Hotels, showrooms and exhibition halls want visitors to be met even when no staff are free. They need a white, wheeled humanoid reception robot with a head, two arms with five-finger hands, and a touch screen. It greets guests by voice and gesture, answers questions, points the way, hands over a leaflet or key card, and drives ahead of a guest.

It works indoors among adults and children, who will touch it, shake its hand and lean on it. Halls have ramps, door sills and sometimes open stairs. Drinks get spilt on it and coins dropped into it. It must notice people and steps down in its way. Staff need a stop button that still works after one electrical fault. One technician must be able to change the battery and the computers without taking the upper body apart.

Two neighbours are fixed. The reception software runs on a 14-inch 4:3 touch screen: 296 × 226 mm, 288 × 217 mm visible, VESA 75. The charging dock has two sprung contacts 60 mm apart and 60 mm above the floor, with an infrared beacon midway between them.

The maker is a small builder of exhibition machines. It can't pay for hardened moulds, and a few fitters build each robot with hand tools.

| Item | Target or limit |
|---|---|
| Volume | 60 a year |
| Build cost | about €9,000; one-off tooling up to €15,000 |
| Height | 1,350 to 1,650 mm |
| Width × depth, arms hanging | up to 700 × 650 mm |
| Mass | up to 50 kg |
| Load in each hand | 0.2 kg |
| Reach, shoulder to fingertips | at least 430 mm |
| Touch area above floor | 900 to 1,350 mm |
| Top speed on the level | 0.7 m/s |
| Braking distance from top speed | up to 200 mm |
| Ramp; sill | 1:12; 6 mm |
| Running time | 6 h per charge |

**Design reasoning**

**Standing among guests**

A tall, light machine that people lean on has one main problem: staying upright. I plan for 42 kg, or 412 N, with the battery and a 6.35 mm steel chassis plate low down. I estimate the centre of mass at 494 mm high and 11 mm ahead of the column.

Three wheels would need no suspension. Inside this hem, though, one castor 155 mm ahead of the column and two drive wheels 80 mm behind it, 320 mm apart, leave the centre of mass only about 80 mm from the tipping edge. Four castors in the corners of the hem give at least 144 mm, however they swivel, so I take four, with two driven wheels between them.

Rigid drive wheels would then hang in the air at the foot of a ramp. With the castors touching 142 mm ahead of the tyre and 252 mm behind it, the gap is (142 × 252 / 394) / 12 = 7.6 mm. So each wheel sits on a swing arm that drops 14 mm and rises 9 mm. The spring gives 103 N at 60 mm from the pivot and the tyre is at 100 mm. That is 62 N, and the weight of wheel and arm brings it to about 89 N on each tyre.

Gearless 140 mm hub motors give 3 N m each for good. The ramp takes 412 / 12 = 34 N, or 1.2 N m a wheel. Two front castors meeting a 6 mm sill together ask about 100 N, or 3.5 N m a wheel for a moment, against a peak of 9.

Braking from 0.7 m/s in 140 mm takes 42 × 0.7² / 0.28 = 74 N. The arm's pivot lies ahead of the axle, so braking unloads the tyre: with friction of 0.7 each holds 0.7 × 89 / 1.49 = 42 N, or 84 N for both. Down the ramp, 74 + 34 N would slide, so the controller must keep to 0.4 m/s there; how it senses a ramp isn't in the model yet.

If a castor is caught, a steel skid beside each front castor, 10 mm above the floor, meets it as the robot pitches. The robot carries 10 J at top speed. I estimate that toppling it over the skids takes 14 J.

**Seeing the floor**

Six drop sensors watch the floor next to the castors for turning and reversing. Two zone sensors look out through the 8 mm gap at the waist and see the floor from 350 mm or less ahead of the front castors. A lidar looks through the same gap, two rear sonars watch behind, where the column blocks its view, and rubber contact edges round the front of the hem trigger a stop at a touch. Since the gap also lets in drinks and coins, a waist deck closes the skirt below it: coins stay on it and liquid drains beside the wheels.

**Arms with a cable through every joint**

I make the upper arm 208 mm long and put the knuckles 214 mm beyond the elbow. Held out level, the laden arm asks (0.2 × 0.408 + 0.49 × 0.33 + 0.24 × 0.21 + 0.45 × 0.13) × 9.81 = 3.5 N m, with estimated link masses in kg.

I rate bus servos at a quarter of stall. A 7.8 N m servo straight on the pitch axis gives 1.95 N m, which isn't enough, and it blocks the way for the cable. A 40:20 spur pair makes it 3.7 N m and leaves the shaft hollow, with an 11 mm bore. The shaft runs in two 20 × 37 × 9 bearings. The neck has the same pivot with a weaker servo, so one set of turned parts serves three joints.

Shoulder roll has no room for gears, so it gets a 14 N m servo, good for 3.5 N m. A milled aluminium fork holds its horn and idler. Two 4 mm dowels take the shaft's torque into the fork: at 14.8 N m, 17.5 mm apart, 846 N each.

Arm twist and wrist have the servo on the axis. A thin 40 × 52 × 7 four-point bearing takes pull and bending, and the horn only torque. Elbow and arm twist can give 1.95 N m for good, and the elbow needs about 1.0. The wrist and the head's nod have 4.1 N m servos, good for 1.0. A 1.5 kg head even 50 mm ahead of its axis asks 0.74.

Each finger closes by one line from a micro servo in the forearm, against a spring in every joint. The same servos, with cases 21 mm deep, wouldn't fit across a 16 mm finger.

Cables climb behind the column and pass through the hollow shafts and through curved slots in the twist hubs. Those joints have hard stops 2 degrees beyond their working range, so no cable winds up.

**Shells for sixty robots**

An injection mould for a skirt this size would eat the tooling money alone, and laid-up glass fibre costs too many hours. I form the large shells from ABS, 3 mm thick, over simple tools. Front skirt, tail and both side lobes share one tool, torso front and back have one each, and the tinted acrylic face has a fourth. The torso's flanks get 3 degrees of draft.

The small shells are printed in nylon, 2.2 mm thick, and, except for the palms, painted. Prints vary in length, so the halves of head, upper arms and forearms locate on noses in slots that point to their common middle.

The frame is laser-cut and bent sheet on a sawn 40 × 80 mm aluminium profile, which needs no welding jig.

The screen leans back 19 degrees. From 0.7 m away its normal rises 241 mm, to 1,355 mm, between the eyes of seated and standing guests.

**Power and the stop**

A 24 V, 15 Ah pack feeds wheels and servos through separate 25 A fuses. Each rail has two relays in series, one for each channel of the stop button, so one welded contact can't keep it live. The computers have their own 12 V supply and stay on.

**Building it and opening it again**

Wheels, castors, battery and column go on the chassis plate first. The front skirt is lowered over the column, then come the chest with its three pivots, the torso shells, the arms built on the bench, and the head. Lobes and tail go on last. A one-piece skirt would trap the battery under the torso. Here the tail comes off with three screws and each lobe with two, and a hatch in the back opens to the computers.

**Against the brief**

- Volume: the processes suit 60 a year.
- Cost: not costed; build and tooling must be priced before release. Four forming tools, printed small shells, the shared pivot and bought servos serve it.
- Height: met, 1,500 mm.
- Width and depth: met, 605 mm over the arms, which hang slightly outward, and 554 mm over the contact edge.
- Mass: met by estimate, 42 kg.
- Hand load: to be tested. The roll servo's 3.5 N m and the pitch drive's 3.7 N m leave hardly any margin, so the sum must be redone with weighed parts, and the grip on smooth things is unproven.
- Reach: met, 487 mm.
- Touch area: met, 1,011 to 1,217 mm.
- Speed: met, 573 degrees a second on a 70 mm radius.
- Braking: 140 mm by calculation on the level, to be tested on real floors.
- Ramp and sill: missed, because a robot stopped on a ramp creeps down. For driving, suspension travel and torque suffice; to be tested.
- Running time: not assured. 360 Wh / 58 W = 6.2 h when new, with little left for ageing. Only 2 W are spare, and wheel brakes draw current while they are held open, so the battery's size must be checked with them.
- Screen and dock: contacts and receiver fit the dock, 60 mm apart and 60 mm up. The screen has 0.3 mm of play a side; whether a printed bezel keeps that has to be worked out.
- Stop after one fault: to be tested.
- People and steps: to be tested. One sensor frame and braking take 47 + 140 = 187 mm of the 350 mm. After a touch at top speed it still runs on 140 mm, so its speed near people has to be worked out.
- Drinks and coins: not shown. The waist deck's cable chimney and the hatch's vents are open and need covers, then a test.
- Handshake: not shown; a guest's pull on fingers and arm joints must be calculated, then tried.
- Battery and computers: met, 150 mm of battery passes between ribs 316 mm apart, and 140 mm of computer through a 156 mm opening.
- Voice: to be tested in a noisy hall.
- Leaning guests: missed, it tips at 39 N forward and about 29 N sideways.

Leaning guests remain the weak spot. The rear castors lift at 412 × 0.171 − 178 × 0.142 = 45 N m, which is 39 N at the shoulder. Sideways I estimate 29 N, with the castors turned inward. Even a child can lean harder, so before release the robot needs a larger, heavier base, at the cost of the figure's shape. At the brief's full 650 mm and 50 kg, with the castors 48 mm further out at each end, the same sum gives 490 × 0.219 − 178 × 0.19 = 73 N m, or 63 N, and a leaning adult can push harder still. The push it must stand has to be worked out, then tested; if these limits can't hold it, the buyer must be asked for wider ones.

There are no holding brakes either: the arms sink when power goes, and the robot must park on level floor. Stopped on a ramp it would creep down against its shorted motors, so before release the drive wheels need brakes that close without power and can be opened by hand, and a test must show that the sinking arms can't trap a child's fingers. At 50 kg each brake has to hold 490 / 12 × 0.07 / 2 = 1.4 N m on the ramp; how it fits the wheel and what current it takes have to be worked out. The model doesn't have these changes yet: it still has the smaller, lighter base, the present battery and drive wheels without brakes.

design.py (build123d, millimetres) builds the pieces and their assembly, and ends with product, the parts list, where each made piece names the folder of its shop programs. Its other words: bodies: what moves as one, the first standing still; joins: how the copies of a body hold; joints: a tree, each at 0 in the pose drawn; stops: copies that meet at the end of a range; couples: gears, screws, belts and cables; rolls: how it runs on the floor; springs: their two ends; cables: drawn only; order: each copy with the way it comes from, and how far; show: about six seconds of the product at work; along: threaded on before the wire is fixed; yearly: how many are made in a year; spec: the ratings, loads, sizes and flows of such a product; drives: what moves each axis; tools: tool points with their payload. Part 1 of 5:

FILE: design.py
"""Wheeled reception robot: two five-axis arms with five-finger hands, a two-axis neck and two sprung hub wheels."""
import math
from bisect import bisect
from collections import defaultdict, namedtuple
from contextlib import contextmanager
from functools import cache
from itertools import accumulate

from build123d import *


ADD, CUT, KEEP = Mode.ADD, Mode.SUBTRACT, Mode.INTERSECT
X, Y, Z = Vector(1, 0, 0), Vector(0, 1, 0), Vector(0, 0, 1)
FAR = 2000
Bore = namedtuple("Bore", "at along d depth tap ream", defaults=(0, False))  # tap: depth of the thread, whose size is d
Fold = namedtuple("Fold", "plane path sheet")  # the middle line of a bent sheet
Servo = namedtuple("Servo", "w nose tail h horn_d horn_z screw horn_holes horn_taps face_holes side_holes")  # horn_holes: the four of its horn_taps that a fork, pinion or spacer uses
Cradle = namedtuple("Cradle", "servo bar foot screws")  # bar: width and height; foot: from the servo's axis


def corners(a, b):
    return [(a, b), (-a, b), (-a, -b), (a, -b)]


def square(circle):
    """Four places on a pitch circle."""
    return corners(circle / math.sqrt(8), circle / math.sqrt(8))


def polar(radius, angle):
    return radius * math.cos(math.radians(angle)), radius * math.sin(math.radians(angle))


# ---------------------------------------------------------------- Stock and fasteners
LIGHT, THIN, SHEET, PLATE = 1.52, 2.28, 3.04, 4.76
BEND_RADIUS = {LIGHT: 1.6, THIN: 2.5, SHEET: 4, PLATE: 5}
PITCH = {2: 0.4, 2.5: 0.45, 3: 0.5, 4: 0.7, 5: 0.8, 6: 1, 8: 1.25}
TAP_DRILL = {2: 1.6, 2.5: 2.05, 3: 2.5, 4: 3.3, 5: 4.2, 6: 5, 8: 6.8}
CLEAR = {2: 2.4, 2.5: 2.9, 3: 3.4, 4: 4.5, 5: 5.5, 6: 6.6, 8: 9}
PILOT = {2.2: 1.75, 2.9: 2.3, 4.2: 3.3}  # for tapping screws in nylon
CAP_HEAD = {2: (3.8, 1.5), 2.5: (4.5, 2), 3: (5.5, 2.5), 4: (7, 3), 5: (8.5, 4), 6: (10, 5), 8: (13, 6)}  # ISO 4762: head, key
BUTTON_HEAD = {3: (5.7, 1.65, 2), 4: (7.6, 2.2, 2.5)}  # ISO 7380: head, height, key
SUNK_HEAD = 2.24  # ISO 10642, in diameters
PAN_HEAD = {2.2: (4.2, 1.8), 2.9: (5.5, 2.4), 4.2: (8, 3.5)}  # ISO 7049: head, height
POST_D, POST_WELL, POST_FLOOR, POST_NOSE = 9, 6.2, 3, 5.4  # screw posts across the seams of printed shells
POST_SOCKET, POST_SLIDE = (5.8, 1.2), 1  # socket for the nose: width, depth

# ---------------------------------------------------------------- Skeleton
SHOULDER_X, SHOULDER_Z = 233, 1160
NOD_Z = 1313  # head pitch axis
UPPER_ARM, CUFF, KNUCKLE = 208, 170, 214  # shoulder to elbow; elbow to cuff; elbow to knuckles
POSE = {"left roll": 4.5, "right roll": 6.5, "twist": 4, "elbow": 32, "finger": 34}
RANGE = {"pitch": (-30, 120), "roll": (0, 70), "twist": (-80, 80), "elbow": (0, 90), "finger": (0, 85), "thumb": (0, 80), "yaw": (-60, 60), "nod": (-15, 15)}
OVERRUN = 2  # from the controller's limit to the hard stop of a pivot or a twist joint

# ---------------------------------------------------------------- Skin
FORMED_WALL, PRINTED_WALL, FACE_WALL = 3.0, 2.2, 2.0
SEAM, BOND = 0.2, 0.2  # half the gap between two shells; glue line
HEM_Z, SKIRT_TOP, TORSO_FOOT, LOBE_SEAM_X = 20, 353, 361, 170
DRAFT = math.tan(math.radians(3))
# Rows: height, half width, depth to the front, depth to the back, fullness (2 is an ellipse)
TORSO_ROWS = [(335, 137, 115, 115, 2.2), (360, 138, 117, 116, 2.2), (435, 142, 122, 119, 2.2), (515, 152, 130, 125, 2.2), (600, 166, 139, 133, 2.2),
              (680, 174, 143, 138, 2.2), (780, 175, 141, 136, 2.25), (860, 174, 137, 128, 2.3), (940, 173, 135, 122, 2.5), (1010, 178, 134, 122, 2.8),
              (1080, 185, 130, 124, 3.1), (1150, 187, 121, 121, 3.4), (1195, 185, 112, 111, 3.5), (1226, 176, 99, 96, 3.5), (1248, 150, 78, 75, 3.3),
              (1259, 100, 50, 49, 2.8), (1262, 45, 25, 25, 2.3), (1263, 10, 8, 8, 2)]
# Chest shield: height, half width, depth to the front
SHIELD_ROWS = [(335, 100, 115), (560, 112, 138), (640, 122, 148), (790, 139, 166), (900, 149, 174), (1000, 158, 173), (1100, 165, 153), (1180, 170, 131),
               (1220, 168, 116), (1245, 150, 85), (1270, 100, 0)]
SHIELD_TIP_Z, SHIELD_TIP_RISE, SHIELD_CROWN, SHIELD_FLANK, SHIELD_EDGE = 628, 150, 8, 1.9, 8
# Half of the hem, from the arch round a front lobe to the rear lobe: x, y, and how much the skirt swells over that place
HEM = [(0, -206, 0), (45, -213, 0.1), (90, -229, 0.35), (135, -245, 0.7), (175, -254, 0.95), (215, -255, 1), (255, -241, 1), (283, -207, 1), (292, -160, 1), (280, -100, 0.9),
       (255, -40, 0.75), (230, 20, 0.65), (205, 85, 0.65), (183, 150, 0.8), (163, 215, 0.95), (128, 270, 1), (66, 292, 1), (0, 295, 1)]  # rear lobe
# Height, and the share of the way from waist to hem: between the lobes, over a lobe
SKIRT_ROWS = [(5, 1.012, 1.007), (20, 1, 1), (55, 0.94, 0.975), (90, 0.83, 0.91), (125, 0.68, 0.77), (160, 0.52, 0.58), (200, 0.35, 0.37), (245, 0.19, 0.19),
              (300, 0.06, 0.06), (353, 0, 0), (370, -0.012, -0.012)]
WAIST = (138, 117, 117, 2.2)
HEAD_ROWS = [(1284, 22, 16, 16, 2.2), (1287, 62, 46, 44, 2.6), (1295, 91, 68, 64, 2.8), (1307, 110, 82, 78, 3), (1330, 126, 94, 92, 3), (1362, 132, 100, 100, 3),
             (1395, 130, 101, 102, 3), (1430, 121, 97, 96, 3), (1463, 103, 85, 80, 2.9), (1484, 78, 65, 60, 2.7), (1495, 48, 40, 37, 2.4), (1500, 6, 5, 5, 2)]
FACE_Z, FACE_SIZE, FACE_BOW, FACE_CORNER, FACE_LIP = 1392, (186, 140), (4, 7), 34, 6  # bow: how far the panel's sides bulge
CAMERA_Z, CAMERA_HOLE, NECK_D, NECK_Z = 1476, 8, 78, (1264, 1303)
SCREEN_SIZE, SCREEN_LEAN, SCREEN_Y, SCREEN_Z = (288, 217), 19, -119, 1114
WINDOW, WINDOW_CORNER = [(-147, 1009), (147, 1009), (151, 1222), (-151, 1222)], 5  # mouth of the screen's recess
GRILLE_D, GRILLE_HOLE, GRILLE_Z, GRILLE_HOLES = 62, 62.6, 929, 8
SONAR_Z, SONAR_XS, SONAR_PITCH, SONAR_D = 395, (-68, 0, 68), 23, 14
TAIL_SEAM_Y, TAIL_SCREWS = 50, [(163, 160), (-163, 160), (0, 124)]  # the tail of the skirt comes off for the battery
SEAM_LAND = 0.8  # between lobe and tail the seam crosses the wall at a slant, and both edges are cut back to this thickness
SHAFT_HOLE = 32  # where the shafts of shoulders and neck leave the torso
BALL_R, BALL_FULL, BALL_SEAM = 42.5, 2.3, 45
UPPER_ARM_ROWS = [(42.5, -45.6), (43.3, -75), (45, -110), (45.5, -138), (43.6, -160), (40.2, -177), (36.5, -190)]  # radius, place from the shoulder
UPPER_ARM_END, UPPER_ARM_SLANT = 174, 15
BARREL_R, BARREL_NECK_R, BARREL_WIDTH = 39, 34, 62
FORK_BALL_R, FORK_R, FORK_HEM = 44, 42.6, (45, 60)  # hem at the sides and in the middle
# Rows from the elbow: place, half width, depth to the front, depth to the back, fullness
FOREARM_ROWS = [(-182, 45, 41, 41, 2.9), (-170, 42.5, 39.5, 39.5, 2.8), (-150, 38.7, 37.7, 37.7, 2.5), (-127, 37.7, 37.7, 37.7, 2.2), (-100, 39.9, 39.9, 39.9, 2),
                (-70, 40, 40, 40, 2), (-36, 40, 40, 40, 2)]
PALM_ROWS = [(-217, 25, 33, 33, 3.6), (-211, 31, 35.5, 35.5, 3.8), (-200, 35, 37, 37, 3.4), (-185, 39.5, 38.5, 38.5, 3), (-170, 42.3, 39.3, 39.3, 2.8), (-162, 43, 39.5, 39.5, 2.8)]
MOUND, MOUND_R = (-21, -25, -164), 21  # ball of the thumb
THUMB_PIN, THUMB_SPREAD = (-24, -31, -171), 75
KNUCKLE_X, FINGER_PITCH, FINGER_W, FINGER_R = 8, 17.5, 16, 7
FINGER_YS = [FINGER_PITCH * (k - 1.5) for k in range(4)]
# One line closes a finger against a torsion spring in each joint. The springs are equally stiff, so each joint turns in step with the line's lever at it
FINGER_LINKS, FINGER_SHARES = {"base": 25, "middle": 21, "tip": 19}, {"base": 1, "middle": 0.7, "tip": 0.45}
GUIDES, GUIDE_Z = {"base": (5.2, 5.2), "middle": (3.6, 3.6), "tip": (3.6, 1.3)}, (7.4, -6)  # from the pin: where the line leaves the link before, and where it enters this one
TONGUE_W, FINGER_PLAY, TENDON_D, TENDON_HOLE, STOP_LUG = 9.6, 0.4, 0.6, 1.5, 4.5
COILS = {"base": (0.7, 8), "middle": (0.6, 4), "tip": (0.6, 4)}  # wire and turns, for 0.22 N mm a degree; the knuckle winds its spring furthest
COIL_D, COIL_GAP, COIL_LEGS, LEG_Y = 7.6, 0.02, (10, 6), 4.48  # outside, between turns, legs, and the long leg's place along the pin
COIL_PRELOAD, COIL_POCKET = 30, (5.2, 8.6, 0.1)  # degrees at the knuckle; pocket: arbor, outside, play at its floor
FINGER_PIN, FINGER_PIN_L, KNUCKLE_PIN_L = (2.08, 1.4), 16, 32  # outside and bore of a 2 mm coiled spring pin ISO 8750 as it sits; it is 2.13 to 2.25 when free
PIN_SEAT, PIN_EYE = 2, 2.5  # both are drilled to size after printing: the pin springs tight in the ears, and leaves the tongue 0.25 of play or more
SEAT_REACH, THUMB_MOUTH = 19.5, 17  # how deep a palm's seats are drilled; where the thumb's pin enters the mound

# ---------------------------------------------------------------- Servos
# Bus servo 28.5 x 46.5 x 34 about its output: horn toward +z, tail toward +x
SERVO_W, SERVO_NOSE, SERVO_TAIL, SERVO_H, HORN_D, HORN_Z = 28.5, 11.25, 35.25, 34, 20.5, 19
HORN_CIRCLE = 14
HORN_HOLES, HORN_TAPS = square(HORN_CIRCLE), [polar(HORN_CIRCLE / 2, 45 * k) for k in range(8)]
FACE_HOLES, TAIL_HOLES = [(x, y) for x in (-8, 14) for y in (-11, 11)], [(30, -11), (30, 11)]  # on the horn's face; on both faces
SIDE_HOLES, SOCKET_X = [(4, 6), (28, -6), (28, 6), (4, -6)], 16  # x and z on each side
HORN_PASS, HORN_RECESS, HORN_SPIGOT, FITTED_HOLE = 21.5, (8, 2), (7.97, 1.5), 2.6
STANDARD = Servo(SERVO_W, SERVO_NOSE, SERVO_TAIL, SERVO_H, HORN_D, HORN_Z, 2.5, HORN_HOLES, HORN_TAPS, FACE_HOLES, SIDE_HOLES)
LARGE_HORN_HOLES = square(18)
LARGE = Servo(33.5, 13.25, 45.25, 44, 24, 24, 3, LARGE_HORN_HOLES, LARGE_HORN_HOLES, [], [(34 + x, z) for x, z in corners(6, 14)])  # 33.5 x 58.5 x 44, for the shoulder's roll
SERVO_PLAY, MOUTH = 0.1, 0.6  # in forks and cradles; their lead-in
# Micro servo 23 x 12 about its output: the underside of its tabs at z = 0
MICRO_BODY, MICRO_W, MICRO_TAB, MICRO_HOLES, MICRO_UNDER, SPLINE_D, SPLINE_Z = (-6, 17), 12, 2, (-8.5, 19.5), 15, 4.8, 13.5
SPLINE_TEETH, SPLINE_ROOT = 25, 4.3
LEAD_ROOT, LEAD_Z = (1.5, 3.6, 1.4), -13.1  # where its fixed lead leaves the tail: out, wide, high
SPOOL_D, SPOOL_CORE, SPOOL_Z, SPOOL_GROOVE, SPOOL_EYE = 13.4, 11.4, (10.4, 13.7), (11.5, 12.6), (1.5, 5.2)  # eye: size, radius

# ---------------------------------------------------------------- Pivot of shoulders and neck, about its axis from the frame's outer face
PIVOT_REACH, PIVOT_BEARING = 100, (20, 37, 9)  # frame to the next axis; bearing 6904
HOUSING_Z, HOUSING_D, HOUSING_PILOT, HOUSING_FLANGE, HOUSING_BORE = (-2.5, 40), 45, 42, (63, 6), 33  # pilot and inner bearing end 0.5 short of the stop ring
HOUSING_HOLES = square(54)
MODULE, GEAR_TEETH, PINION_TEETH, BACKLASH, GEAR_Z, PINION_Z = 1.5, 40, 20, 0.12, (-18.5, -8.5), (-19, -8)
GEAR_CENTRES = MODULE * (GEAR_TEETH + PINION_TEETH) / 2
GEAR_HUB, PINION_HUB, PINION_BORE, PINION_WELL, PINION_FLOOR = 31, 20, 5, 19.5, 7
ABUTMENT = 25  # what bears on the inner rings
PINION_BEARING, PINION_COLLAR = (12, 21, 5), (14, 1.5)  # bearing 6801, which keeps the teeth's force off the servo
BRIDGE_W, BRIDGE_LEG, BRIDGE_HOLES = 22, 20, [(0, -31), (0, 31)]
KEY_W, KEY_H, KEY_Z, KEY_SEAT, KEYWAY = 6, 4, (-18, -4), 7.5, 11.6  # low parallel key DIN 6885-3, 6 x 4 x 14
STOP_PIN, STOP_PIN_R, STOP_PIN_Z, STOP_RING = (5, 14), 19.5, -17.5, (33, 45, 65)  # ring: inside its lug, bore, outside
SEAT_PRESS, PINION_PRESS, JOURNAL_PRESS = 0.02, 0.01, 0.01  # bearing seats N7 in aluminium and M7 in steel, journals k6; C3 bearings keep play between both fits
FORK_DEPTH, FORK_W, FORK_WEB, FORK_LEG, FORK_CABLE_HOLE = 26, 25, 5, 4, 10
FORK_FILLET, FORK_CORNERS = 8, {"shoulder": 15, "neck": 10}
FORK_BACK = -FORK_DEPTH - FORK_WEB
SHAFT_END = PIVOT_REACH + FORK_BACK
SHAFT_FOOT, SHAFT_BORE, SHAFT_HEAD, SHAFT_SPIGOT = -30, 11, 28, (24, 3)
SHAFT_HOLES = square(18)
# Two dowels, pressed into the shaft's end, centre the fork and drive it: 850 N each at the drive's 14.8 N m. The screws only hold it on
DOWEL, DOWEL_R, DOWEL_OUT, DOWEL_PLAY = (4, 12), 8.75, 4.5, 0.02
SHAFT_DOWELS = [(0, DOWEL_R), (0, -DOWEL_R)]
FORK_DOWELS = {"shoulder": [(y, x) for x, y in SHAFT_DOWELS], "neck": SHAFT_DOWELS}
VISOR_R, VISOR_W, VISOR_SWEEP = (37.3, 39.3), 36, (-35, 100)

# ---------------------------------------------------------------- Twist joint of upper arms and wrists, down from the top of its hub
ARM_TOP, TWIST_TOP = 52, 44  # from the shoulder's axis; from the elbow's and the head's
TWIST_BEARING, TWIST_BEARING_Z = (40, 52, 7), -13  # four-point bearing in the size of a 6808
HUB_FLANGE, HUB_WELL, HUB_FOOT, HUB_NOSE, HUB_HOLES = (52, 4.5), (36, 10, 2), -15.6, (20, -16.6), corners(5, 22.5)
RING_GROOVE, SPIRAL_RING = (39, 0.9), (43.8, 0.8, 3)  # for a 40 mm shaft, which goes on for three times the groove's depth
# Eight M2.5 screws of 1.5 kN clamp the hub to the horn through a shim ring: 16 N m by friction, against a stall of 7.8
HORN_SHIM, HUB_RECESS, STOP_GROOVE = 17, (19.5, -11), (5.2, 2.4)  # the shim's bore; recess for the screws' heads: size, floor
CUP_D, CUP_Z, CUP_FLOOR, CUP_STEP, BUSH_SEAT = 61, (-19, -6), -16, 49, (8, 1)
RETAINER_D, RETAINER_T, RETAINER_HOLES = 62, 1.21, square(56.5)
TWIST_SERVO_Z = CUP_Z[0] - SERVO_H / 2
CABLE_R, CABLE_SLOT, CABLE_SWEEP, CUP_CABLE_HOLE = 15, 5.6, 85, 6
ARM_CRADLE, NOD_CRADLE = Cradle(LARGE, (41.275, 28.575), ARM_TOP, LARGE.side_holes), Cradle(STANDARD, (38.1, 22.225), TWIST_TOP, SIDE_HOLES[1:3])
CRADLE_L, CRADLE_WEB, CRADLE_WELL, CRADLE_NOTCH = 56, 3.5, 6.5, (12, 11)  # web: under the screws' heads; notch: width, where it ends
BALL_POSTS, UPPER_POSTS, FOREARM_POSTS = [(-33, -37), (33, -37)], [(-35, -65), (35, -65), (-35, -150), (35, -150)], [(-35, -57), (35, -57), (-32, -138), (32, -138)]
UPPER_STAYS, FOREARM_STAY = [(0, -116), (0, -145)], (0, -120)  # where the back shells are screwed to the arm plate and the servo rack
WELL_LIPS = (9, 15, 24)  # from the seam: where each pair of wells in the forearm's flanks opens outward, so that its lip is 0.8 thick or more
SPACER_D, SPACER_HEX, SPACER_HEAD, SPACER_SEAT, EAR_X, FORK_SCREW_Z = 20, 24, (34, 39), 35, 32, -38
ELBOW_CAP_D, ELBOW_CAP_SEAT = 30, 40.6
EAR_R, EAR_FOOT, EAR_RUNOUT = 29, -12, 20  # the rim of the elbow fork's ears is a land 1 wide, which runs out at 45 degrees in front
RACK_X, RACK_W, RACK_TOP, RACK_FOOT, RACK_WINDOW_Z = (-5.5, -0.9), 60, -99.6, (-24, 13, 7.4), -129.5
FINGER_SERVOS, THUMB_SERVO = [(y, -155) for y in (-22.5, -8.5, 8.5, 22.5)], (0, -111)
# A micro servo goes through the rack beside its place, where a notch passes its lead, and then slides sideways to its screws
MICRO_PLAY, LEAD_NOTCH, LEAD_SHIFT = 0.2, (2.2, 4.4), 4.6  # notch: depth, width; shift: from the nearest servo's place
LEAD_WINDOW, RACK_RAIL = (7, 22, 4), (5, 32, -126)  # window: from, to, height; rail: face, flank, top
PALM_TOP, PALM_SHELF, PALM_SCREWS, PALM_SCREW_Z = -CUFF - 0.4, -178, [(-19, -8), (-19, 8)], -174
PALM_LUGS, PALM_LUG_Y = [(-32, -163), (32, -163)], (-2, 7)  # they take a handshake into the forearm's shell
HAND_BOARD, HAND_BOARD_X, HAND_BOARD_Z, HAND_BOARD_HOLE, HAND_BOARD_HOLES = (46, 29), 12, -118, 2.4, [(-19.5, 0), (19.5, 0)]
HAND_BUS, HAND_PLUGS = (0, 10), (-18, -9, 9, 18, 0)  # sockets of the bus and, along the lower edge, of the five servos

# ---------------------------------------------------------------- Head, inside
HEAD_FLOOR, HEAD_WALL_Y = NOD_Z + TWIST_TOP, -56
HEAD_POSTS = [(-110, 1335), (110, 1335), (-90, 1450), (90, 1450)]
HEAD_EARS = [(x, FACE_Z + z) for x, z in corners(102, 20)]
DISPLAY, DISPLAY_HOLES, DISPLAY_POST = (165, 100, 8), corners(56, 20), 10  # seen through the face panel, which is tinted and doesn't scatter
CAMERA_HOLES = [(-12, 0), (12, 0)]
MICROPHONE, MICROPHONE_AT, MICROPHONE_HOLES = (88, 14), (0, -23, 1488), [(-25, 0), (25, 0)]
PORTS, PORT_D = [(25 * (k - 1.5), 0) for k in range(4)], 2  # in the crown; a rubber washer seals each to its capsule

# ---------------------------------------------------------------- Frame and torso, inside
CHASSIS_Z, CHASSIS_T = 100, 6.35
FLOOR = CHASSIS_Z + CHASSIS_T
COLUMN, COLUMN_TOP, SLOT_X = (80, 40), 1030, 20  # 40 x 80 profile with 8 mm slots
SLOT_OUTLINE = [(-4.1, 0), (-4.1, 4.3), (-10, 4.3), (-10, 6.5), (-4.5, 12), (4.5, 12), (10, 6.5), (10, 4.3), (4.1, 4.3), (4.1, 0)]
CHEST_X, CHEST_TOP, CHEST_DEPTH, CHEST_FOOT = SHOULDER_X - PIVOT_REACH, NOD_Z - PIVOT_REACH, 80, 1042
BEAM_SCREWS, BEAM_WAYS, WAY_D = [(y, 1054) for y in (-28, 0, 28)], [(-80, 0), (80, 0)], 24
SPINE_WAYS = [(-80, 600), (80, 700), (-80, 845), (80, 845)]
CLAMP, CLAMP_XS, CLAMP_ZS = (23, 10, 5.5), (-38, 13, 38), (750, 940)  # cable clamps on the computers' backs
SPINE_Z, SPINE_W, SPINE_SCREW_X = (380, 1000), 220, 100
SPINE_BOLTS = [(x, z) for z in (400, 985) for x in (-SLOT_X, SLOT_X)]
RIBS, RIB_SCREW_Y = {"Waist": (SONAR_Z, 24), "Hip": (740, 12), "Chest": (975, 12)}, 16  # height, thickness
# Half-round pegs on each rib lie in notches that the drilling jig cuts in the front's rim, and set its height while it is bonded
RIB_NOTCH, RIB_PEG = 8, 7.8
RIB_SLOT, BACK_HOLE = (8.5, 5.5), 6  # the ribs' screws have 2.1 of play up and down in the spine deck, and the back's have 1 all round
COLLAR = {4: (9.4, 0.8), 4.2: (10, 0.9)}  # under the heads of these screws, ISO 7380-2 and DIN 968
YOKE_FOOT, YOKE_Y, YOKE_SCREW_ZS = (94, 15), (-44, 28), (1100, 1190)  # the shoulder ribs
YOKE_INSIDE = [(173, 1070), (176, 1150), (172, 1198), (162, 1224), (142, 1240), (YOKE_FOOT[0] + 6, 1249), (YOKE_FOOT[0] + 6, CHEST_TOP), (YOKE_FOOT[0] - 6, CHEST_TOP)]
SONAR_DEPTH, SONAR_SCREWS = 11, [(0, -7), (0, 7)]
COMPUTER, COMPUTER_ZS, COMPUTER_EARS, COMPUTER_HOLES = (120, 110, 38), (905, 785), (140, 74, 2), corners(65, 30)  # unscrewed through the hatch
CLINCH_NUT = (5.4, 0.9, 7.9, 2)  # shank, its length, body, its height
CONVERTER, CONVERTER_AT, CONVERTER_HOLES = (70, 100, 30), (-60, 520), [(0, -42), (0, 42)]
BOARD, BOARD_T, BOARD_HOLE, BOARD_HOLES, STANDOFF = (110, 80), 1.6, 3.2, corners(50, 35), (4.2, 8)
BODY_BOARD_Z = 660
BODY_PLUGS = {"supply": (0, 28), "computer": (0, -30), "left pitch": (38, -20), "left arm": (38, 0), "yaw": (38, 20), "right pitch": (-38, -20), "right arm": (-38, 0), "nod": (-38, 20)}
LIDAR, LIDAR_Y, LIDAR_FOOT, LIDAR_HOLES = (56, 56, 24), -62, 324, corners(21.5, 21.5)  # its beam, 33 over its foot, lies in the middle of the waist's gap
PANEL, PANEL_BACK, VESA = (296, 226, 8), (220, 150, 28), corners(37.5, 37.5)  # VESA 75
BEZEL, BEZEL_POSTS = (308, 238), corners(157, 35)
SPEAKER_DEPTH, SPEAKER_HOLES = 12, corners(26, 26)
HATCH, HATCH_Z, HATCH_CORNER, HATCH_SCREWS = (170, 290), 842, 15, corners(68, 133)
FAN, FAN_Y, FAN_Z, FAN_HOLES = (60, 10), 110, 890, corners(25, 25)
STOP_Z, STOP_HOLE = 1110, 22.5

# ---------------------------------------------------------------- Base, inside
CHASSIS_OUTLINE = [(50, -181), (110, -205), (165, -222), (220, -222), (246, -198), (252, -155), (240, -100), (212, -30), (192, 60), (158, 148), (137, 212), (118, 240)]
WHEEL_D, WHEEL_W, WHEEL_X, WHEEL_Y, AXLE_D, AXLE_FLAT = 140, 46, 160, -40, 14, 6
AXLE_Z = WHEEL_D / 2
BAR, SWING_X, SWING_Y, SWING_PIVOT_Y, SPRING_Y = 25.4, 117, (WHEEL_Y - 113, WHEEL_Y + 16), WHEEL_Y - 100, WHEEL_Y - 40
DROOP, BUMP = 8, 5  # degrees: a tyre drops 14 and rises 9, so it keeps its grip while the castors cross a sill or the foot of a 1:12 ramp
SPRING_WELL, SPRING_D, SPRING_WIRE, SPRING_COILS, SPRING_FREE = (21, 13.5), 18, 2, 8, 55
SPRING_SEAT = AXLE_Z + BAR / 2 - SPRING_WELL[1]
GUIDE_HOLE, BUMP_SLEEVE, DROOP_NUT = (10, 0.7), (13, 25), (14.2, 9)  # hole: size, and how far it lies behind the guide screw
DROOP_NUT_Z = AXLE_Z - BAR / 2 / math.cos(math.radians(DROOP)) - (SPRING_Y - SWING_PIVOT_Y + DROOP_NUT[0] / 2) * math.tan(math.radians(DROOP))
SET_SCREW_XS, BUSH, HANGER_GAP, HANGER_HOLES = (-6, 6), (8, 10, 15, 10, 1), 0.1, [(19, -9), (19, 9)]  # bush: bore, outside, flange, length, flange's thickness
HANGER_X = BAR / 2 + BUSH[4] + HANGER_GAP
CLIP_GROOVE, CLIP_Z = (6, 0.9), HANGER_X + SHEET + 0.1
CASTORS, CASTOR_D, CASTOR_W, CASTOR_TRAIL, CASTOR_H = [(220, -200), (-220, -200), (112, 194), (-112, 194)], 50, 18, 18, 65
CASTOR_STEM, CASTOR_POST_D = (8, 15), 31
# A steel skid beside each front castor meets the floor if the robot pitches forward, and it drops back
SKID_X, SKID_FLANGE, SKID_BOLTS = 143, 110, [(120, -190), (120, -174)]  # the blade's outer face; the flange's end
SKID_Y, SKID_Z = (-198, -166), 10
SKID_OUTLINE = [(SKID_Y[1], FLOOR), (SKID_Y[0], FLOOR), (SKID_Y[0], 84), (-241, 19), (-237, SKID_Z), (-210, SKID_Z), (SKID_Y[1], 72)]
MOTOR_HOLE_X, DOCK_HOLE_Y = 75, 160
SENSOR, SENSOR_EARS, SENSOR_HOLES = (24, 12, 12), (38, 2), [(-15.5, 0), (15.5, 0)]
# Drop sensors to both sides of each front castor and behind each rear one see the floor 80 or more before its wheel gets there:
# enough for turning and reversing, at 0.3 m/s with 30 to stop
DROP_PLACES, DROP_Z, DROP_TILT = [(165, -188, 180), (220, -130, -90), (106, 227, 0)], 87, 30  # on the left: x, y, turn from looking backward
DROP_WAY, BRACKET_SCREWS = (0, -6), [(-10.5, -7), (10.5, -7)]
# Two lookouts of 8 x 8 zones watch the floor across the whole width and past the hem, from 350 or less before the front castors: from 0.7 m/s it stops in 140.
# Each has its window on a flat nose, which reaches out through the waist's gap, so that neither rim lies in its view
LOOKOUT_X, LOOKOUT_Z, LOOKOUT_PROUD, LOOKOUT_YAW, LOOKOUT_TILT = 68, 355, 2.5, 15, 20
LOOKOUT_NOSE, LOOKOUT_BODY, LOOKOUT_EARS, LOOKOUT_RISE = (9, 4, 22), (18, 13, 7), (34, 2), 4.5  # rise: of the body's middle over the nose's
LOOKOUT_HOLES = [(-13, LOOKOUT_RISE), (13, LOOKOUT_RISE)]
LOOKOUT_RELIEF = (20, 3)  # drill and depth by which the skirt's rim is eased under each nose
# Contact edges along the hem of the front and of both lobes stop the robot at a touch
EDGE, EDGE_TAPE, EDGE_END_Y, EDGE_LEAD, EDGE_LEAD_Z = (3.5, 7), 0.1, -90, 3.5, HEM_Z + 4.5  # edge: thickness, height; the hole for its two-core lead
EDGE_WAYS = [(200, -100), (-200, -100), (-40, -170)]  # where their leads come up through the chassis plate
# The waist deck closes the skirt under the gap. What falls in stays on it, and liquid drains out beside the wheels
WAIST_FLOOR = [(-FAR, LIDAR_FOOT - 8), (10, LIDAR_FOOT - 8), (60, 340), (FAR, 340)]  # y and z of its underside, which rises over the rear sonars
CHIMNEY, CHIMNEY_Y, CHIMNEY_TOP, DRAINS, DRAIN = (156, 78), 15, SKIRT_TOP - 4, [(134, 0), (-134, 0)], (5, 8)  # drain: bore, length of its spout
SKIRT_FEET = [(LOBE_SEAM_X - 4, -208), (LOBE_SEAM_X - 4, 98)]
SKIRT_RIB_X, SKIRT_RIB_T, SKIRT_RIB_LAND = (LOBE_SEAM_X - 12, LOBE_SEAM_X + 12), 6, 1.2  # land: both its sharp edges are cut back to this thickness
LEDGE, LEDGE_T, LEDGE_FEET, LEDGE_PEG = [(224, -175), (300, -175), (300, -20), (191, -20), (191, -48), (224, -130)], 12, [(235, -155), (200, -35)], 8
LOBE_SCREWS = [(s * (LOBE_SEAM_X + 7), z) for s in (1, -1) for z in (124, 165)]  # on the rear flank
TAIL_BLOCK, TAIL_FEET = (20, 209, 135), [(0, 217), (0, 229)]  # width, front, top
BATTERY_PAD, PAD_SQUEEZE, PAD_X, TRAY_LIP = (60, 14, 3), 0.9, 35, 24  # foam pads wedge the battery between tray and strap
BATTERY_GAP = BATTERY_PAD[2] - PAD_SQUEEZE
BATTERY, BATTERY_Y, BATTERY_SOCKET, STRAP_W, STRAP_X = (150, 100, 80), 77, 32, 30, 90
GUSSET_FOOT, GUSSET_TOP, GUSSET_BOLT_Y, GUSSET_BOLT_Z = -64, 175, -50, 155
DRIVER, DRIVER_CASE, DRIVER_Y, DRIVER_HOLES = (150, 86), (126, 86, 30), -114, corners(70, 30)
DECK, DECK_Y, DECK_POST, DECK_HOLES, DECK_WINDOW, DECK_WINDOW_X = (270, 104), -96, 45, corners(126, 43), (52, 56), 86
POWER_BOARD, POWER_BOARD_X, POWER_BOARD_HOLES = (145, 100), 47, corners(67.5, 45) + [(-31, 45), (-31, -45), (1, 0)]
CHASSIS_BOARD, CHASSIS_BOARD_X, CHASSIS_BOARD_HOLES = (90, 100), -74.5, corners(40, 45)
DECK_Z = FLOOR + DECK_POST
POWER_PLUGS = {"battery": (62, 0), "wheels": (-18, -34), "servos": (-18, 34), "switch": (29, 7), "logic": (16, 7), "socket": (23, -6), "dock": (12, -6), "stop": (-48, 42), "signals": (-68, 18)}
CHASSIS_PLUGS = {"drop 1": (28, 44), "drop 3": (17, 44), "edge 1": (7, 44), "edge 3": (-2, 44), "drop 5": (-14, 44), "dock": (-26, 44),
                 "sonar 3": (28, 32), "sonar 2": (15, 32), "sonar 1": (2, 32), "sonar 5": (-12, 32), "sonar 4": (-24, 32),
                 "lookout 1": (28, 20), "lookout 2": (15, 20), "computer": (-6, 20), "supply": (-20, 20),
                 "drop 6": (-40, 14), "edge 2": (-40, 2), "drop 4": (-40, -8), "driver": (-40, -21), "drop 2": (-40, -32), "signals": (40, -18)}
GASKET, GASKET_SQUEEZE = 1.5, 0.3  # rubber washers seat the fittings on the curved shells
CONTACT_XS, CONTACT_Z, CONTACT_HEAD, FITTING_Z, FITTING_X, FITTING_D = (-30, 30), 60, (20, 3), 150, 28, 16
REAR_SONAR_XS, REAR_SONAR_Z = (-45, 45), 325


# ================================================================ Sculpted bodies
def blended(rows, places):
    """Rows at the given places (first column), on curves that pass through the given rows and never overshoot them."""
    rates = [[(v - u) / (b[0] - a[0]) for u, v in zip(a, b)] for a, b in zip(rows, rows[1:])]
    slopes = [rates[0], *([2 * p * q / (p + q) if p * q > 0 else 0 for p, q in zip(a, b)] for a, b in zip(rates, rates[1:])), rates[-1]]
    out = []
    for place in places:
        k = min(max(bisect([r[0] for r in rows], place) - 1, 0), len(rows) - 2)
        h = rows[k + 1][0] - rows[k][0]
        t = (place - rows[k][0]) / h
        out.append([(1 + 2 * t) * (1 - t) ** 2 * a + t * (1 - t) ** 2 * h * p + t * t * (3 - 2 * t) * b + t * t * (t - 1) * h * q
                    for a, b, p, q in zip(rows[k], rows[k + 1], slopes[k], slopes[k + 1])])
    return out


def even(rows, count):
    """So many rows at even steps along the outline."""
    run = [0, *accumulate(math.dist(a[:2], b[:2]) for a, b in zip(rows, rows[1:]))]
    return [r[1:] for r in blended([(s, *r) for s, r in zip(run, rows)], [run[-1] * k / (count - 1) for k in range(count)])]


def spaced(line, count):
    """Points that divide a fine polyline into equal steps."""
    run = [0, *accumulate(math.dist(a, b) for a, b in zip(line, line[1:]))]
    spots = [(min(bisect(run, s := run[-1] * k / count), len(run) - 1) - 1, s) for k in range(count + 1)]
    return [tuple(u + (v - u) * (s - run[i]) / (run[i + 1] - run[i]) for u, v in zip(line[i], line[i + 1])) for i, s in spots]


def arch(half, depth, full, lean=0.0):
    """Half of a rounded outline, from (half, 0) over (0, depth) to (-half, 0); its flanks lean in by the draft."""
    points = []
    for turn in (math.pi * k / 360 for k in range(361)):
        reach = (abs(math.cos(turn)) ** full + abs(math.sin(turn)) ** full) ** (-1 / full)
        rise = depth * reach * math.sin(turn)
        points.append(((half - lean * rise) * reach * math.cos(turn), rise))
    return points


def ring(z, half, front, back, full, count=12):
    """A closed section, anticlockwise from the middle of the back."""
    points = [(x, y, z) for x, y in spaced(arch(half, back, full), count)[:-1]] + [(-x, -y, z) for x, y in spaced(arch(half, front, full), count)[:-1]]
    return points[count // 2:] + points[:count // 2]


def skin(rings, wall=0.0, closed=True):
    """A smooth solid through rising rings of points, or the room that lies a wall inside it. Open rings are closed by a flat face."""
    grid, wires = [[Vector(p) for p in r] for r in rings], []
    for i, row in enumerate(grid):
        below, above, n, points = grid[max(i - 1, 0)], grid[min(i + 1, len(grid) - 1)], len(row), []
        for j, p in enumerate(row):
            before, after = (row[j - 1], row[(j + 1) % n]) if closed else (row[max(j - 1, 0)], row[min(j + 1, n - 1)])
            points.append(p - (after - before).cross(above[j] - below[j]).normalized() * wall)
        if i in (0, len(grid) - 1):
            level = sum(p.Z for p in points) / n
            points = [Vector(p.X, p.Y, level) for p in points]
        if closed:
            wires.append(Wire([Edge.make_spline(points, periodic=True, parameters=list(range(n + 1)))]))
        else:
            points[0], points[-1] = (Vector(points[k].X, row[k].Y, points[k].Z) for k in (0, -1))
            wires.append(Wire([Edge.make_spline(points, parameters=list(range(n))), Edge.make_line(points[-1], points[0])]))
    return Solid.make_loft(wires)


def larger(a, b, radius):
    """The larger of two sizes, with a blend where they cross."""
    return (a + b + math.hypot(a - b, radius)) / 2


def torso_line(side, z, half, front, back, full):
    """The back (side 1) or the front (side -1) of the torso at one height, anticlockwise; the shield stands out of the front."""
    if side > 0:
        return arch(half, back, full, DRAFT)
    _, width, depth = blended(SHIELD_ROWS, [z])[0]
    tip = max(SHIELD_TIP_Z + SHIELD_TIP_RISE - z, 0) / SHIELD_TIP_RISE
    line = []
    for x, trunk in arch(half, front, full, DRAFT):
        outside = (((abs(x) / width) ** 3 + tip ** 3) ** (1 / 3) - 1) * width
        shield = depth - SHIELD_CROWN * (x / width) ** 2 - SHIELD_FLANK * larger(outside, 0, SHIELD_EDGE)
        line.append((-x, -trunk - (larger(shield, trunk, SHIELD_EDGE) - trunk) * math.tanh(trunk / front * 3) ** 2))
    return line


@cache
def torso_section(side, z):
    return torso_line(side, *blended(even(TORSO_ROWS, 300), [z])[0])


@cache
def torso_body(side, wall=0.0):
    rows, steps = (84, 52) if side < 0 else (56, 24)
    crown = lambda y, z: z - DRAFT * abs(y) * max(z - SHOULDER_Z, 0) / (TORSO_ROWS[-1][0] - SHOULDER_Z)
    return skin([[(x, y, crown(y, row[0])) for x, y in spaced(torso_line(side, *row), steps)] for row in even(TORSO_ROWS, rows)], wall, closed=False)


def skirt_section(z, count=56):
    left = even([(-HEM[1][0], *HEM[1][1:]), *HEM, (-HEM[-2][0], *HEM[-2][1:])], 400)
    left = [HEM[0], *(p for p in left if p[0] > 0.5), HEM[-1]]
    hem = spaced([(-x, y, swell) for x, y, swell in left[:0:-1]] + left, count)[:-1]
    _, between, over = blended(SKIRT_ROWS, [z])[0]
    shares = [between + (over - between) * swell for _, _, swell in hem]
    return [(w[0] + (h[0] - w[0]) * s, w[1] + (h[1] - w[1]) * s, z) for w, h, s in zip(ring(z, *WAIST, count // 2), hem, shares)]


@cache
def skirt_body(wall=0.0):
    low, high = SKIRT_ROWS[0][0], SKIRT_ROWS[-1][0]
    return skin([skirt_section(low + (high - low) * k / 25) for k in range(26)], wall)


@cache
def head_body(wall=0.0):
    return skin([ring(*row, count=16) for row in even(HEAD_ROWS, 30)], wall)


@cache
def forearm_body(wall=0.0):
    return skin([ring(*row) for row in even(FOREARM_ROWS, 14)], wall)


@cache
def palm_body(wall=0.0):
    return skin([ring(*row) for row in even(PALM_ROWS, 10)], wall)


def spot(section, z, on):
    """The tangent plane of a shell at height z, where on(x, y) passes through 0; its z points outward."""
    def crossing(height):
        line = section(height)
        a, b = next((a, b) for a, b in zip(line, line[1:]) if on(*a[:2]) * on(*b[:2]) <= 0)
        share = on(*a[:2]) / (on(*a[:2]) - on(*b[:2]))
        return Vector(a[0] + (b[0] - a[0]) * share, a[1] + (b[1] - a[1]) * share, height), Vector(b[0] - a[0], b[1] - a[1]).normalized()
    at, across = crossing(z)
    return Plane(at, x_dir=across, z_dir=across.cross(crossing(z + 2)[0] - crossing(z - 2)[0]))


def torso_spot(side, x, z):
    return spot(lambda h: torso_section(side, h), z, lambda u, v: u - x)


def flank_spot(side, z):
    return spot(lambda h: torso_section(1, h)[::side] if side > 0 else torso_section(1, h)[180:], z, lambda u, v: v - RIB_SCREW_Y)


def rim_spot(side, z):
    """On the left (side 1) or the right edge of the torso's front."""
    return spot(lambda h: torso_section(-1, h)[180:] if side > 0 else torso_section(-1, h), z, lambda u, v: v + SEAM)


def tail_spot(x, z):
    """On the tail of the skirt."""
    return spot(lambda h: (points := skirt_section(h, 600))[-150:] + points[:150], z, lambda u, v: u - x)


def hem_spot(x, y):
    """Where the lead of a contact edge passes the hem: on a lobe beside a place, or on the front before it."""
    if abs(x) > LOBE_SEAM_X:
        return spot(lambda h: skirt_section(h, 600)[300 * (x > 0):], EDGE_LEAD_Z, lambda u, v: v - y)
    return spot(lambda h: skirt_section(h, 600)[150:], EDGE_LEAD_Z, lambda u, v: u - x)


SCREEN = Plane((0, SCREEN_Y, SCREEN_Z), x_dir=X, z_dir=(-Y).rotate(Axis.X, -SCREEN_LEAN))
GRILLE = Plane((0, torso_spot(-1, 0, GRILLE_Z).origin.Y, GRILLE_Z), x_dir=X, z_dir=-Y)
SONARS = [torso_spot(-1, x, SONAR_Z) for x in SONAR_XS]
STOP = torso_spot(1, 0, STOP_Z)
HATCH_SPOTS = [torso_spot(1, x, HATCH_Z + z) for x, z in HATCH_SCREWS]
FLANK_SPOTS = {name: [flank_spot(side, z) for side in (1, -1)] for name, (z, _) in RIBS.items()}
YOKE_SPOTS = {side: [flank_spot(side, z) for z in YOKE_SCREW_ZS] for side in (1, -1)}
RIB_PEGS = {name: [rim_spot(side, z) for side in (1, -1)] for name, (z, _) in RIBS.items()}
YOKE_PEGS = {side: [rim_spot(side, z) for z in YOKE_SCREW_ZS] for side in (1, -1)}
BACK_SPOTS = [s for pair in (*FLANK_SPOTS.values(), *YOKE_SPOTS.values()) for s in pair]
TAIL_SPOTS = [tail_spot(x, z) for x, z in TAIL_SCREWS]
CONTACTS, FITTINGS = [tail_spot(x, CONTACT_Z) for x in CONTACT_XS], [tail_spot(x, FITTING_Z) for x in (-FITTING_X, FITTING_X)]
REAR_SONARS, DOCK_EYE = [tail_spot(x, REAR_SONAR_Z) for x in REAR_SONAR_XS], tail_spot(0, CONTACT_Z)
LOBE_SPOTS = [tail_spot(x, z) for x, z in LOBE_SCREWS]
EDGE_SPOTS = [hem_spot(x, y) for x, y in EDGE_WAYS]
DROP_FRAMES = [Pos(s * x, y, 0) * Rot(0, 0, s * turn) for x, y, turn in DROP_PLACES for s in (1, -1)]
DROP_SEAT = Plane((0, 0, DROP_Z), x_dir=X, z_dir=(-Z).rotate(Axis.X, DROP_TILT))
LOOKOUT_MOUTHS = [Plane(Pos(torso_spot(-1, s * LOOKOUT_X, LOOKOUT_Z).origin) * Rot(0, 0, s * LOOKOUT_YAW)) for s in (1, -1)]  # y points inward
LOOKOUTS = [Plane(mouth.location * Pos(0, -LOOKOUT_PROUD, 0) * Rot(90 + LOOKOUT_TILT, 0, 0)) for mouth in LOOKOUT_MOUTHS]


# ================================================================ Features
def slab(x=(-FAR, FAR), y=(-FAR, FAR), z=(-FAR, FAR), mode=ADD, on=Plane.XY):
    """A block between limits."""
    with Locations(on.location * Pos(sum(x) / 2, sum(y) / 2, sum(z) / 2)):
        Box(abs(x[1] - x[0]), abs(y[1] - y[0]), abs(z[1] - z[0]), mode=mode)


def rods(d, z, places=((0, 0),), mode=ADD, on=Plane.XY):
    """Cylinders square to a plane, between two heights over it."""
    with Locations(*(on.location * Pos(x, y, sum(z) / 2) for x, y in places)):
        Cylinder(d / 2, abs(z[1] - z[0]), mode=mode)


def holes(d, places=((0, 0),), z=(-FAR, FAR), on=Plane.XY):
    rods(d, z, places, CUT, on)


def prism(outline, z, mode=ADD, on=Plane.XY, corner=0):
    """A polygon extruded between two heights over a plane."""
    with BuildSketch(on.offset(min(z))) as section:
        Polygon(*outline, align=None)
        if corner:
            fillet(section.vertices(), corner)
    extrude(section.sketch, abs(z[1] - z[0]), dir=on.z_dir, mode=mode)


def pad(size, corner, z, at=(0, 0), mode=ADD, on=Plane.XY):
    """A rectangle with round corners, extruded."""
    prism([(at[0] + x, at[1] + y) for x, y in corners(size[0] / 2, size[1] / 2)], z, mode, on, corner)


def hexagon(flats, z, mode=ADD, on=Plane.XY):
    prism([polar(flats / math.sqrt(3), 60 * k) for k in range(6)], z, mode, on)


def turned(profile, mode=ADD):
    """A polygon of (radius, z), revolved."""
    with BuildSketch(Plane.XZ) as section:
        Polygon(*profile, align=None)
    revolve(section.sketch, Axis.Z, mode=mode)


def folded(fold, width):
    """A bent strip, between two places along its bends."""
    with BuildSketch(fold.plane.offset(width[0])) as section:
        with BuildLine():
            FilletPolyline(*fold.path, radius=BEND_RADIUS[fold.sheet] + fold.sheet / 2)
        trace(line_width=fold.sheet)
    extrude(section.sketch, width[1] - width[0], dir=fold.plane.z_dir)


def drilled(bores):
    """Drilled, reamed and tapped holes with their drill points."""
    for bore in bores:
        core = (TAP_DRILL[bore.d] if bore.tap else bore.d) / 2
        thread = [(bore.d / 2, -1), (bore.d / 2, bore.tap), (core, bore.tap)] if bore.tap else [(core, -1)]
        with BuildSketch(Plane(bore.at, z_dir=bore.along).location * Plane.XZ.location) as section:
            Polygon((0, -1), *thread, (core, bore.depth), (0, bore.depth + core * math.tan(math.radians(31))), align=None)
        revolve(section.sketch, Axis(bore.at, bore.along), mode=CUT)


def tapped(d, places, on, through):
    """Threads through a sheet whose upper face is the plane."""
    return [Bore(on.from_local_coords(p), -on.z_dir, d, through + 3 * PITCH[d], through + 2 * PITCH[d]) for p in places]


def horn_spigot(z, way):
    """Profile of the spigot that centres a piece in a servo's horn, from its end to the face at z."""
    r, end = HORN_SPIGOT[0] / 2, z + way * HORN_SPIGOT[1]
    return [(r - 0.3, end), (r, end - way * 0.3), (r, z)]

def spline(play):
    """Section of a micro servo's output."""
    return [polar((SPLINE_ROOT if k % 2 else SPLINE_D) / 2 + play, 180 * k / SPLINE_TEETH) for k in range(2 * SPLINE_TEETH)]


def spur_teeth(teeth, z):
    """Involute teeth of 20 degrees, the first one on +x."""
    pitch, angle = MODULE * teeth / 2, math.radians(20)
    base, root, tip = pitch * math.cos(angle), pitch - 1.25 * MODULE, pitch + MODULE
    involute = lambda r: math.tan(a := math.acos(min(base / r, 1))) - a
    half = lambda r: (math.pi * MODULE / 2 - BACKLASH) / 2 / pitch + involute(pitch) - involute(r)
    radii = [root + (tip - root) * k / 4 for k in range(5)]
    at = lambda r, a: (r * math.cos(a), r * math.sin(a))
    with BuildSketch(Plane.XY.offset(z[0])) as section:
        with BuildLine():
            for turn in (2 * math.pi * k / teeth for k in range(teeth)):
                up, down = [at(r, turn - half(r)) for r in radii], [at(r, turn + half(r)) for r in radii[::-1]]
                Spline(up)
                ThreePointArc(up[-1], at(tip, turn), down[0])
                Spline(down)
                ThreePointArc(down[-1], at(root, turn + math.pi / teeth), at(root, turn + 2 * math.pi / teeth - half(root)))
        make_face()
    extrude(section.sketch, z[1] - z[0], dir=Z)


FRONT, SIDE = Plane.XZ, Plane.YZ  # (x, z) with heights toward the front; (y, z) with heights along x


def half(side):
    """Keeps the front (side -1) or the back half."""
    slab(y=(side * SEAM, side * FAR), mode=KEEP)


def seam_slots(width, places, depth):
    """Slots that point to the middle of the posts centre one half on the other, though two prints differ in size. Of only two posts, the first has a round hole."""
    middle = sum((Vector(at) for at in places), Vector()) / len(places)
    with BuildSketch(FRONT) as slots:
        for k, (x, z) in enumerate(places):
            with Locations((x, z)):
                if len(places) == 2 and k == 0:
                    Circle(width / 2)
                else:
                    SlotCenterToCenter(POST_SLIDE, width, rotation=math.degrees(math.atan2(z - middle.Y, x - middle.X)))
    extrude(slots.sketch, depth, dir=Y, mode=CUT)


def seam_screws(side, places):
    """The front half has a nose and a pilot hole in each post; the back half has a socket for the nose and a well for the screw."""
    if side < 0:
        rods(POST_NOSE, (-POST_SOCKET[1], 1), places, on=FRONT)
        holes(PILOT[2.9], places, (-2, 8.5), FRONT)
    else:
        seam_slots(POST_SOCKET[0], places, POST_SOCKET[1])
        seam_slots(CLEAR[3], places, POST_FLOOR)
        holes(POST_WELL, places, (-FAR, -POST_FLOOR), FRONT)


def stay_screws(d, places, seat):
    """Wells in a back shell's posts, which are screwed to a part of the frame at y = seat."""
    holes(CLEAR[d], places, (-FAR, 1 - seat), FRONT)
    holes(POST_WELL, places, (-FAR, -seat - POST_FLOOR), FRONT)


# ================================================================ Base
BOTH = (1, -1)
HANGER_BOLTS = [(s * SWING_X + k * (HANGER_X + x), SWING_PIVOT_Y + y) for s in BOTH for k in BOTH for x, y in HANGER_HOLES]
ON_FLOOR = Plane.XY.offset(FLOOR)
DROP_WAYS, DROP_SCREWS = ([tuple((frame * Pos(*at)).position)[:2] for frame in DROP_FRAMES for at in places] for places in ([DROP_WAY], BRACKET_SCREWS))
CABLE_HOLES = {WAY_D: [(s * MOTOR_HOLE_X, WHEEL_Y) for s in BOTH] + [(0, DOCK_HOLE_Y)], 10: DROP_WAYS + EDGE_WAYS}
CHASSIS_BORES = (tapped(6, [(s * x, y) for s in BOTH for x, y in SKID_BOLTS] + [(s * SLOT_X, GUSSET_BOLT_Y) for s in BOTH], ON_FLOOR, CHASSIS_T)
                 + tapped(5, HANGER_BOLTS + [(s * STRAP_X, BATTERY_Y) for s in BOTH], ON_FLOOR, CHASSIS_T)
                 + tapped(4, [(x, DRIVER_Y + y) for x, y in DRIVER_HOLES] + [(x, DECK_Y + y) for x, y in DECK_HOLES], ON_FLOOR, CHASSIS_T)
                 + [Bore((x, y, FLOOR), -Z, CLEAR[3], CHASSIS_T + 1) for x, y in DROP_SCREWS])


def make_chassis_plate():
    with BuildPart() as p:
        prism(CHASSIS_OUTLINE + [(-x, y) for x, y in CHASSIS_OUTLINE[::-1]], (CHASSIS_Z, FLOOR), corner=30)
        for s in BOTH:
            pad((WHEEL_W + 8, WHEEL_D), 6, (0, FAR), (s * WHEEL_X, WHEEL_Y), CUT)
        for d, places in CABLE_HOLES.items():
            holes(d, places)
        holes(CLEAR[8], [(s * SLOT_X, 0) for s in BOTH] + CASTORS)
        holes(CLEAR[6], [(s * SWING_X, SPRING_Y) for s in BOTH])
        holes(CLEAR[5], [(s * x, y) for s in BOTH for x, y in SKIRT_FEET] + TAIL_FEET)
        holes(LEDGE_PEG + 0.4, [(s * x, y) for s in BOTH for x, y in LEDGE_FEET])
        drilled(CHASSIS_BORES)
    return p.part


CASTOR_POST_OUTSIDE = [(CASTOR_POST_D / 2 - 0.5, CHASSIS_Z), (CASTOR_POST_D / 2, CHASSIS_Z - 0.5), (CASTOR_POST_D / 2, CASTOR_H + 0.5), (CASTOR_POST_D / 2 - 0.5, CASTOR_H)]
CASTOR_POST_BORES = [Bore((0, 0, z), way, CASTOR_STEM[0], CASTOR_STEM[1] + 6, CASTOR_STEM[1] + 1.5) for z, way in ((CHASSIS_Z, -Z), (CASTOR_H, Z))]


def make_castor_post():
    with BuildPart() as p:
        turned([(0, CHASSIS_Z), *CASTOR_POST_OUTSIDE, (0, CASTOR_H)])
        drilled(CASTOR_POST_BORES)
    return p.part


SKIDS = {s: Fold(FRONT, [(s * SKID_FLANGE, CHASSIS_Z - PLATE / 2), (s * (SKID_X - PLATE / 2), CHASSIS_Z - PLATE / 2), (s * (SKID_X - PLATE / 2), SKID_Z)], PLATE) for s in BOTH}


def skid(side):
    with BuildPart() as p:
        folded(SKIDS[side], (0, FAR))
        prism(SKID_OUTLINE, (-FAR, FAR), KEEP, SIDE, 5)
        holes(CLEAR[6], [(side * x, y) for x, y in SKID_BOLTS])
    return p.part


def make_left_skid():
    return skid(1)


def make_right_skid():
    return skid(-1)


def make_sensor_bracket():
    """A wedge under the chassis plate; it turns a drop sensor outward, past the castor's sweep and under the hem."""
    with BuildPart() as p:
        pad((SENSOR_EARS[0] + 2, 19), 2, (DROP_Z - 3.5, CHASSIS_Z), (0, -3))
        split(bisect_by=DROP_SEAT, keep=Keep.BOTTOM)
        holes(PILOT[2.9], BRACKET_SCREWS, (CHASSIS_Z - 11, FAR))
        holes(PILOT[2.9], SENSOR_HOLES, (-9, 1), DROP_SEAT)
        holes(6, on=DROP_SEAT)
    return p.part


# The swing arm lies along y with the wheel's axle at its origin
SWING_BORES = [Bore((BAR / 2, SWING_PIVOT_Y - WHEEL_Y, 0), -X, BUSH[1], BAR + 3, ream=True), Bore((BAR / 2, 0, 0), -X, AXLE_D, BAR + 3, ream=True),
               Bore((0, SPRING_Y - WHEEL_Y + GUIDE_HOLE[1], BAR / 2), -Z, GUIDE_HOLE[0], BAR + 1), *(Bore((x, 0, -BAR / 2), Z, 6, 11, 9) for x in SET_SCREW_XS)]


def make_swing_arm():
    with BuildPart() as p:
        slab((-BAR / 2, BAR / 2), [y - WHEEL_Y for y in SWING_Y], (-BAR / 2, BAR / 2))
        holes(SPRING_WELL[0], [(0, SPRING_Y - WHEEL_Y)], (SPRING_SEAT - AXLE_Z, BAR))
        drilled(SWING_BORES)
    return p.part


HANGER_DROP = CHASSIS_Z - AXLE_Z
HANGER = Fold(FRONT, [(28, HANGER_DROP - SHEET / 2), (SHEET / 2, HANGER_DROP - SHEET / 2), (SHEET / 2, -12)], SHEET)
HANGER_BORES = [Bore((SHEET, 0, 0), -X, BUSH[0], SHEET + 3, ream=True)]


def make_hanger():
    with BuildPart() as p:
        folded(HANGER, (-16, 16))
        fillet(p.edges().filter_by(Axis.X).group_by(Axis.Z)[0], 12)
        holes(CLEAR[5], HANGER_HOLES)
        drilled(HANGER_BORES)
    return p.part


PIN_D, PIN_END = BUSH[0] - 0.05, CLIP_Z + CLIP_GROOVE[1] + 2
PIN_OUTSIDE = [(PIN_D / 2 - 0.4, PIN_END), (PIN_D / 2, PIN_END - 0.4), (PIN_D / 2, 0.4 - PIN_END), (PIN_D / 2 - 0.4, -PIN_END)]


def make_swing_pin():
    with BuildPart() as p:
        turned([(0, PIN_END), *PIN_OUTSIDE, (0, -PIN_END)])
        for s in BOTH:  # for DIN 6799 clips
            turned([(CLIP_GROOVE[0] / 2, s * CLIP_Z), (PIN_D, s * CLIP_Z), (PIN_D, s * (CLIP_Z + CLIP_GROOVE[1])), (CLIP_GROOVE[0] / 2, s * (CLIP_Z + CLIP_GROOVE[1]))], CUT)
    return p.part


def make_spring():
    with BuildPart() as p:
        rods(SPRING_D, (0, CHASSIS_Z - SPRING_SEAT))
        holes(SPRING_D - 2 * SPRING_WIRE)
    return p.part


def column_section():
    """Outline of the profile: two slots in each wide face, one in each narrow face."""
    w, h = COLUMN[0] / 2, COLUMN[1] / 2
    side = [(-w, -h), *((s * SLOT_X + u, v - h) for s in (-1, 1) for u, v in SLOT_OUTLINE), (w, -h), *((w - v, u) for u, v in SLOT_OUTLINE)]
    return side + [(-x, -y) for x, y in side]


COLUMN_VOID = [(s * x, s * y) for s in BOTH for x, y in ((7, -17), (7, -11), (13, -5), (13, 5), (7, 11), (7, 17))]
COLUMN_BORES = [Bore((s * SLOT_X, 0, z), way, 8, 26, 21) for s in BOTH for z, way in ((FLOOR, Z), (COLUMN_TOP, -Z))]


def make_column():
    with BuildPart() as p:
        prism(column_section(), (FLOOR, COLUMN_TOP))
        prism(COLUMN_VOID, (0, FAR), CUT)
        drilled(COLUMN_BORES)
    return p.part


COLUMN_FRONT, COLUMN_BACK = -COLUMN[1] / 2, COLUMN[1] / 2
GUSSET = Fold(SIDE, [(GUSSET_FOOT, FLOOR + PLATE / 2), (COLUMN_FRONT - PLATE / 2, FLOOR + PLATE / 2), (COLUMN_FRONT - PLATE / 2, GUSSET_TOP)], PLATE)


def make_gusset():
    with BuildPart() as p:
        folded(GUSSET, (-COLUMN[0] / 2, COLUMN[0] / 2))
        holes(CLEAR[6], [(s * SLOT_X, GUSSET_BOLT_Y) for s in BOTH])
        holes(CLEAR[6], [(s * SLOT_X, GUSSET_BOLT_Z) for s in BOTH], on=FRONT)
    return p.part


TRAY_Y = BATTERY[1] / 2 + BATTERY_GAP + LIGHT / 2
TRAY = Fold(SIDE, [(-TRAY_Y, TRAY_LIP), (-TRAY_Y, LIGHT / 2), (TRAY_Y, LIGHT / 2), (TRAY_Y, TRAY_LIP)], LIGHT)
STRAP_SIDE, STRAP_TOP = BATTERY[0] / 2 + BATTERY_GAP + LIGHT / 2, BATTERY[2] + BATTERY_GAP + LIGHT / 2
STRAP = Fold(FRONT, [(-STRAP_X - 9, LIGHT / 2), (-STRAP_SIDE, LIGHT / 2), (-STRAP_SIDE, STRAP_TOP), (STRAP_SIDE, STRAP_TOP), (STRAP_SIDE, LIGHT / 2), (STRAP_X + 9, LIGHT / 2)], LIGHT)


def make_battery_tray():
    with BuildPart() as p:
        folded(TRAY, (-STRAP_X - 9, STRAP_X + 9))
        holes(CLEAR[5], [(s * STRAP_X, 0) for s in BOTH])
    return p.part


def make_battery_strap():
    with BuildPart() as p:
        folded(STRAP, (-STRAP_W / 2, STRAP_W / 2))
        holes(CLEAR[6], [(s * STRAP_X, 0) for s in BOTH])
    return p.part


DECK_STANDOFFS = [(at + x, y) for at, places in ((POWER_BOARD_X, POWER_BOARD_HOLES), (CHASSIS_BOARD_X, CHASSIS_BOARD_HOLES)) for x, y in places]
DECK_BORES = [Bore((x, y, THIN), -Z, STANDOFF[0], THIN + 1) for x, y in DECK_STANDOFFS]
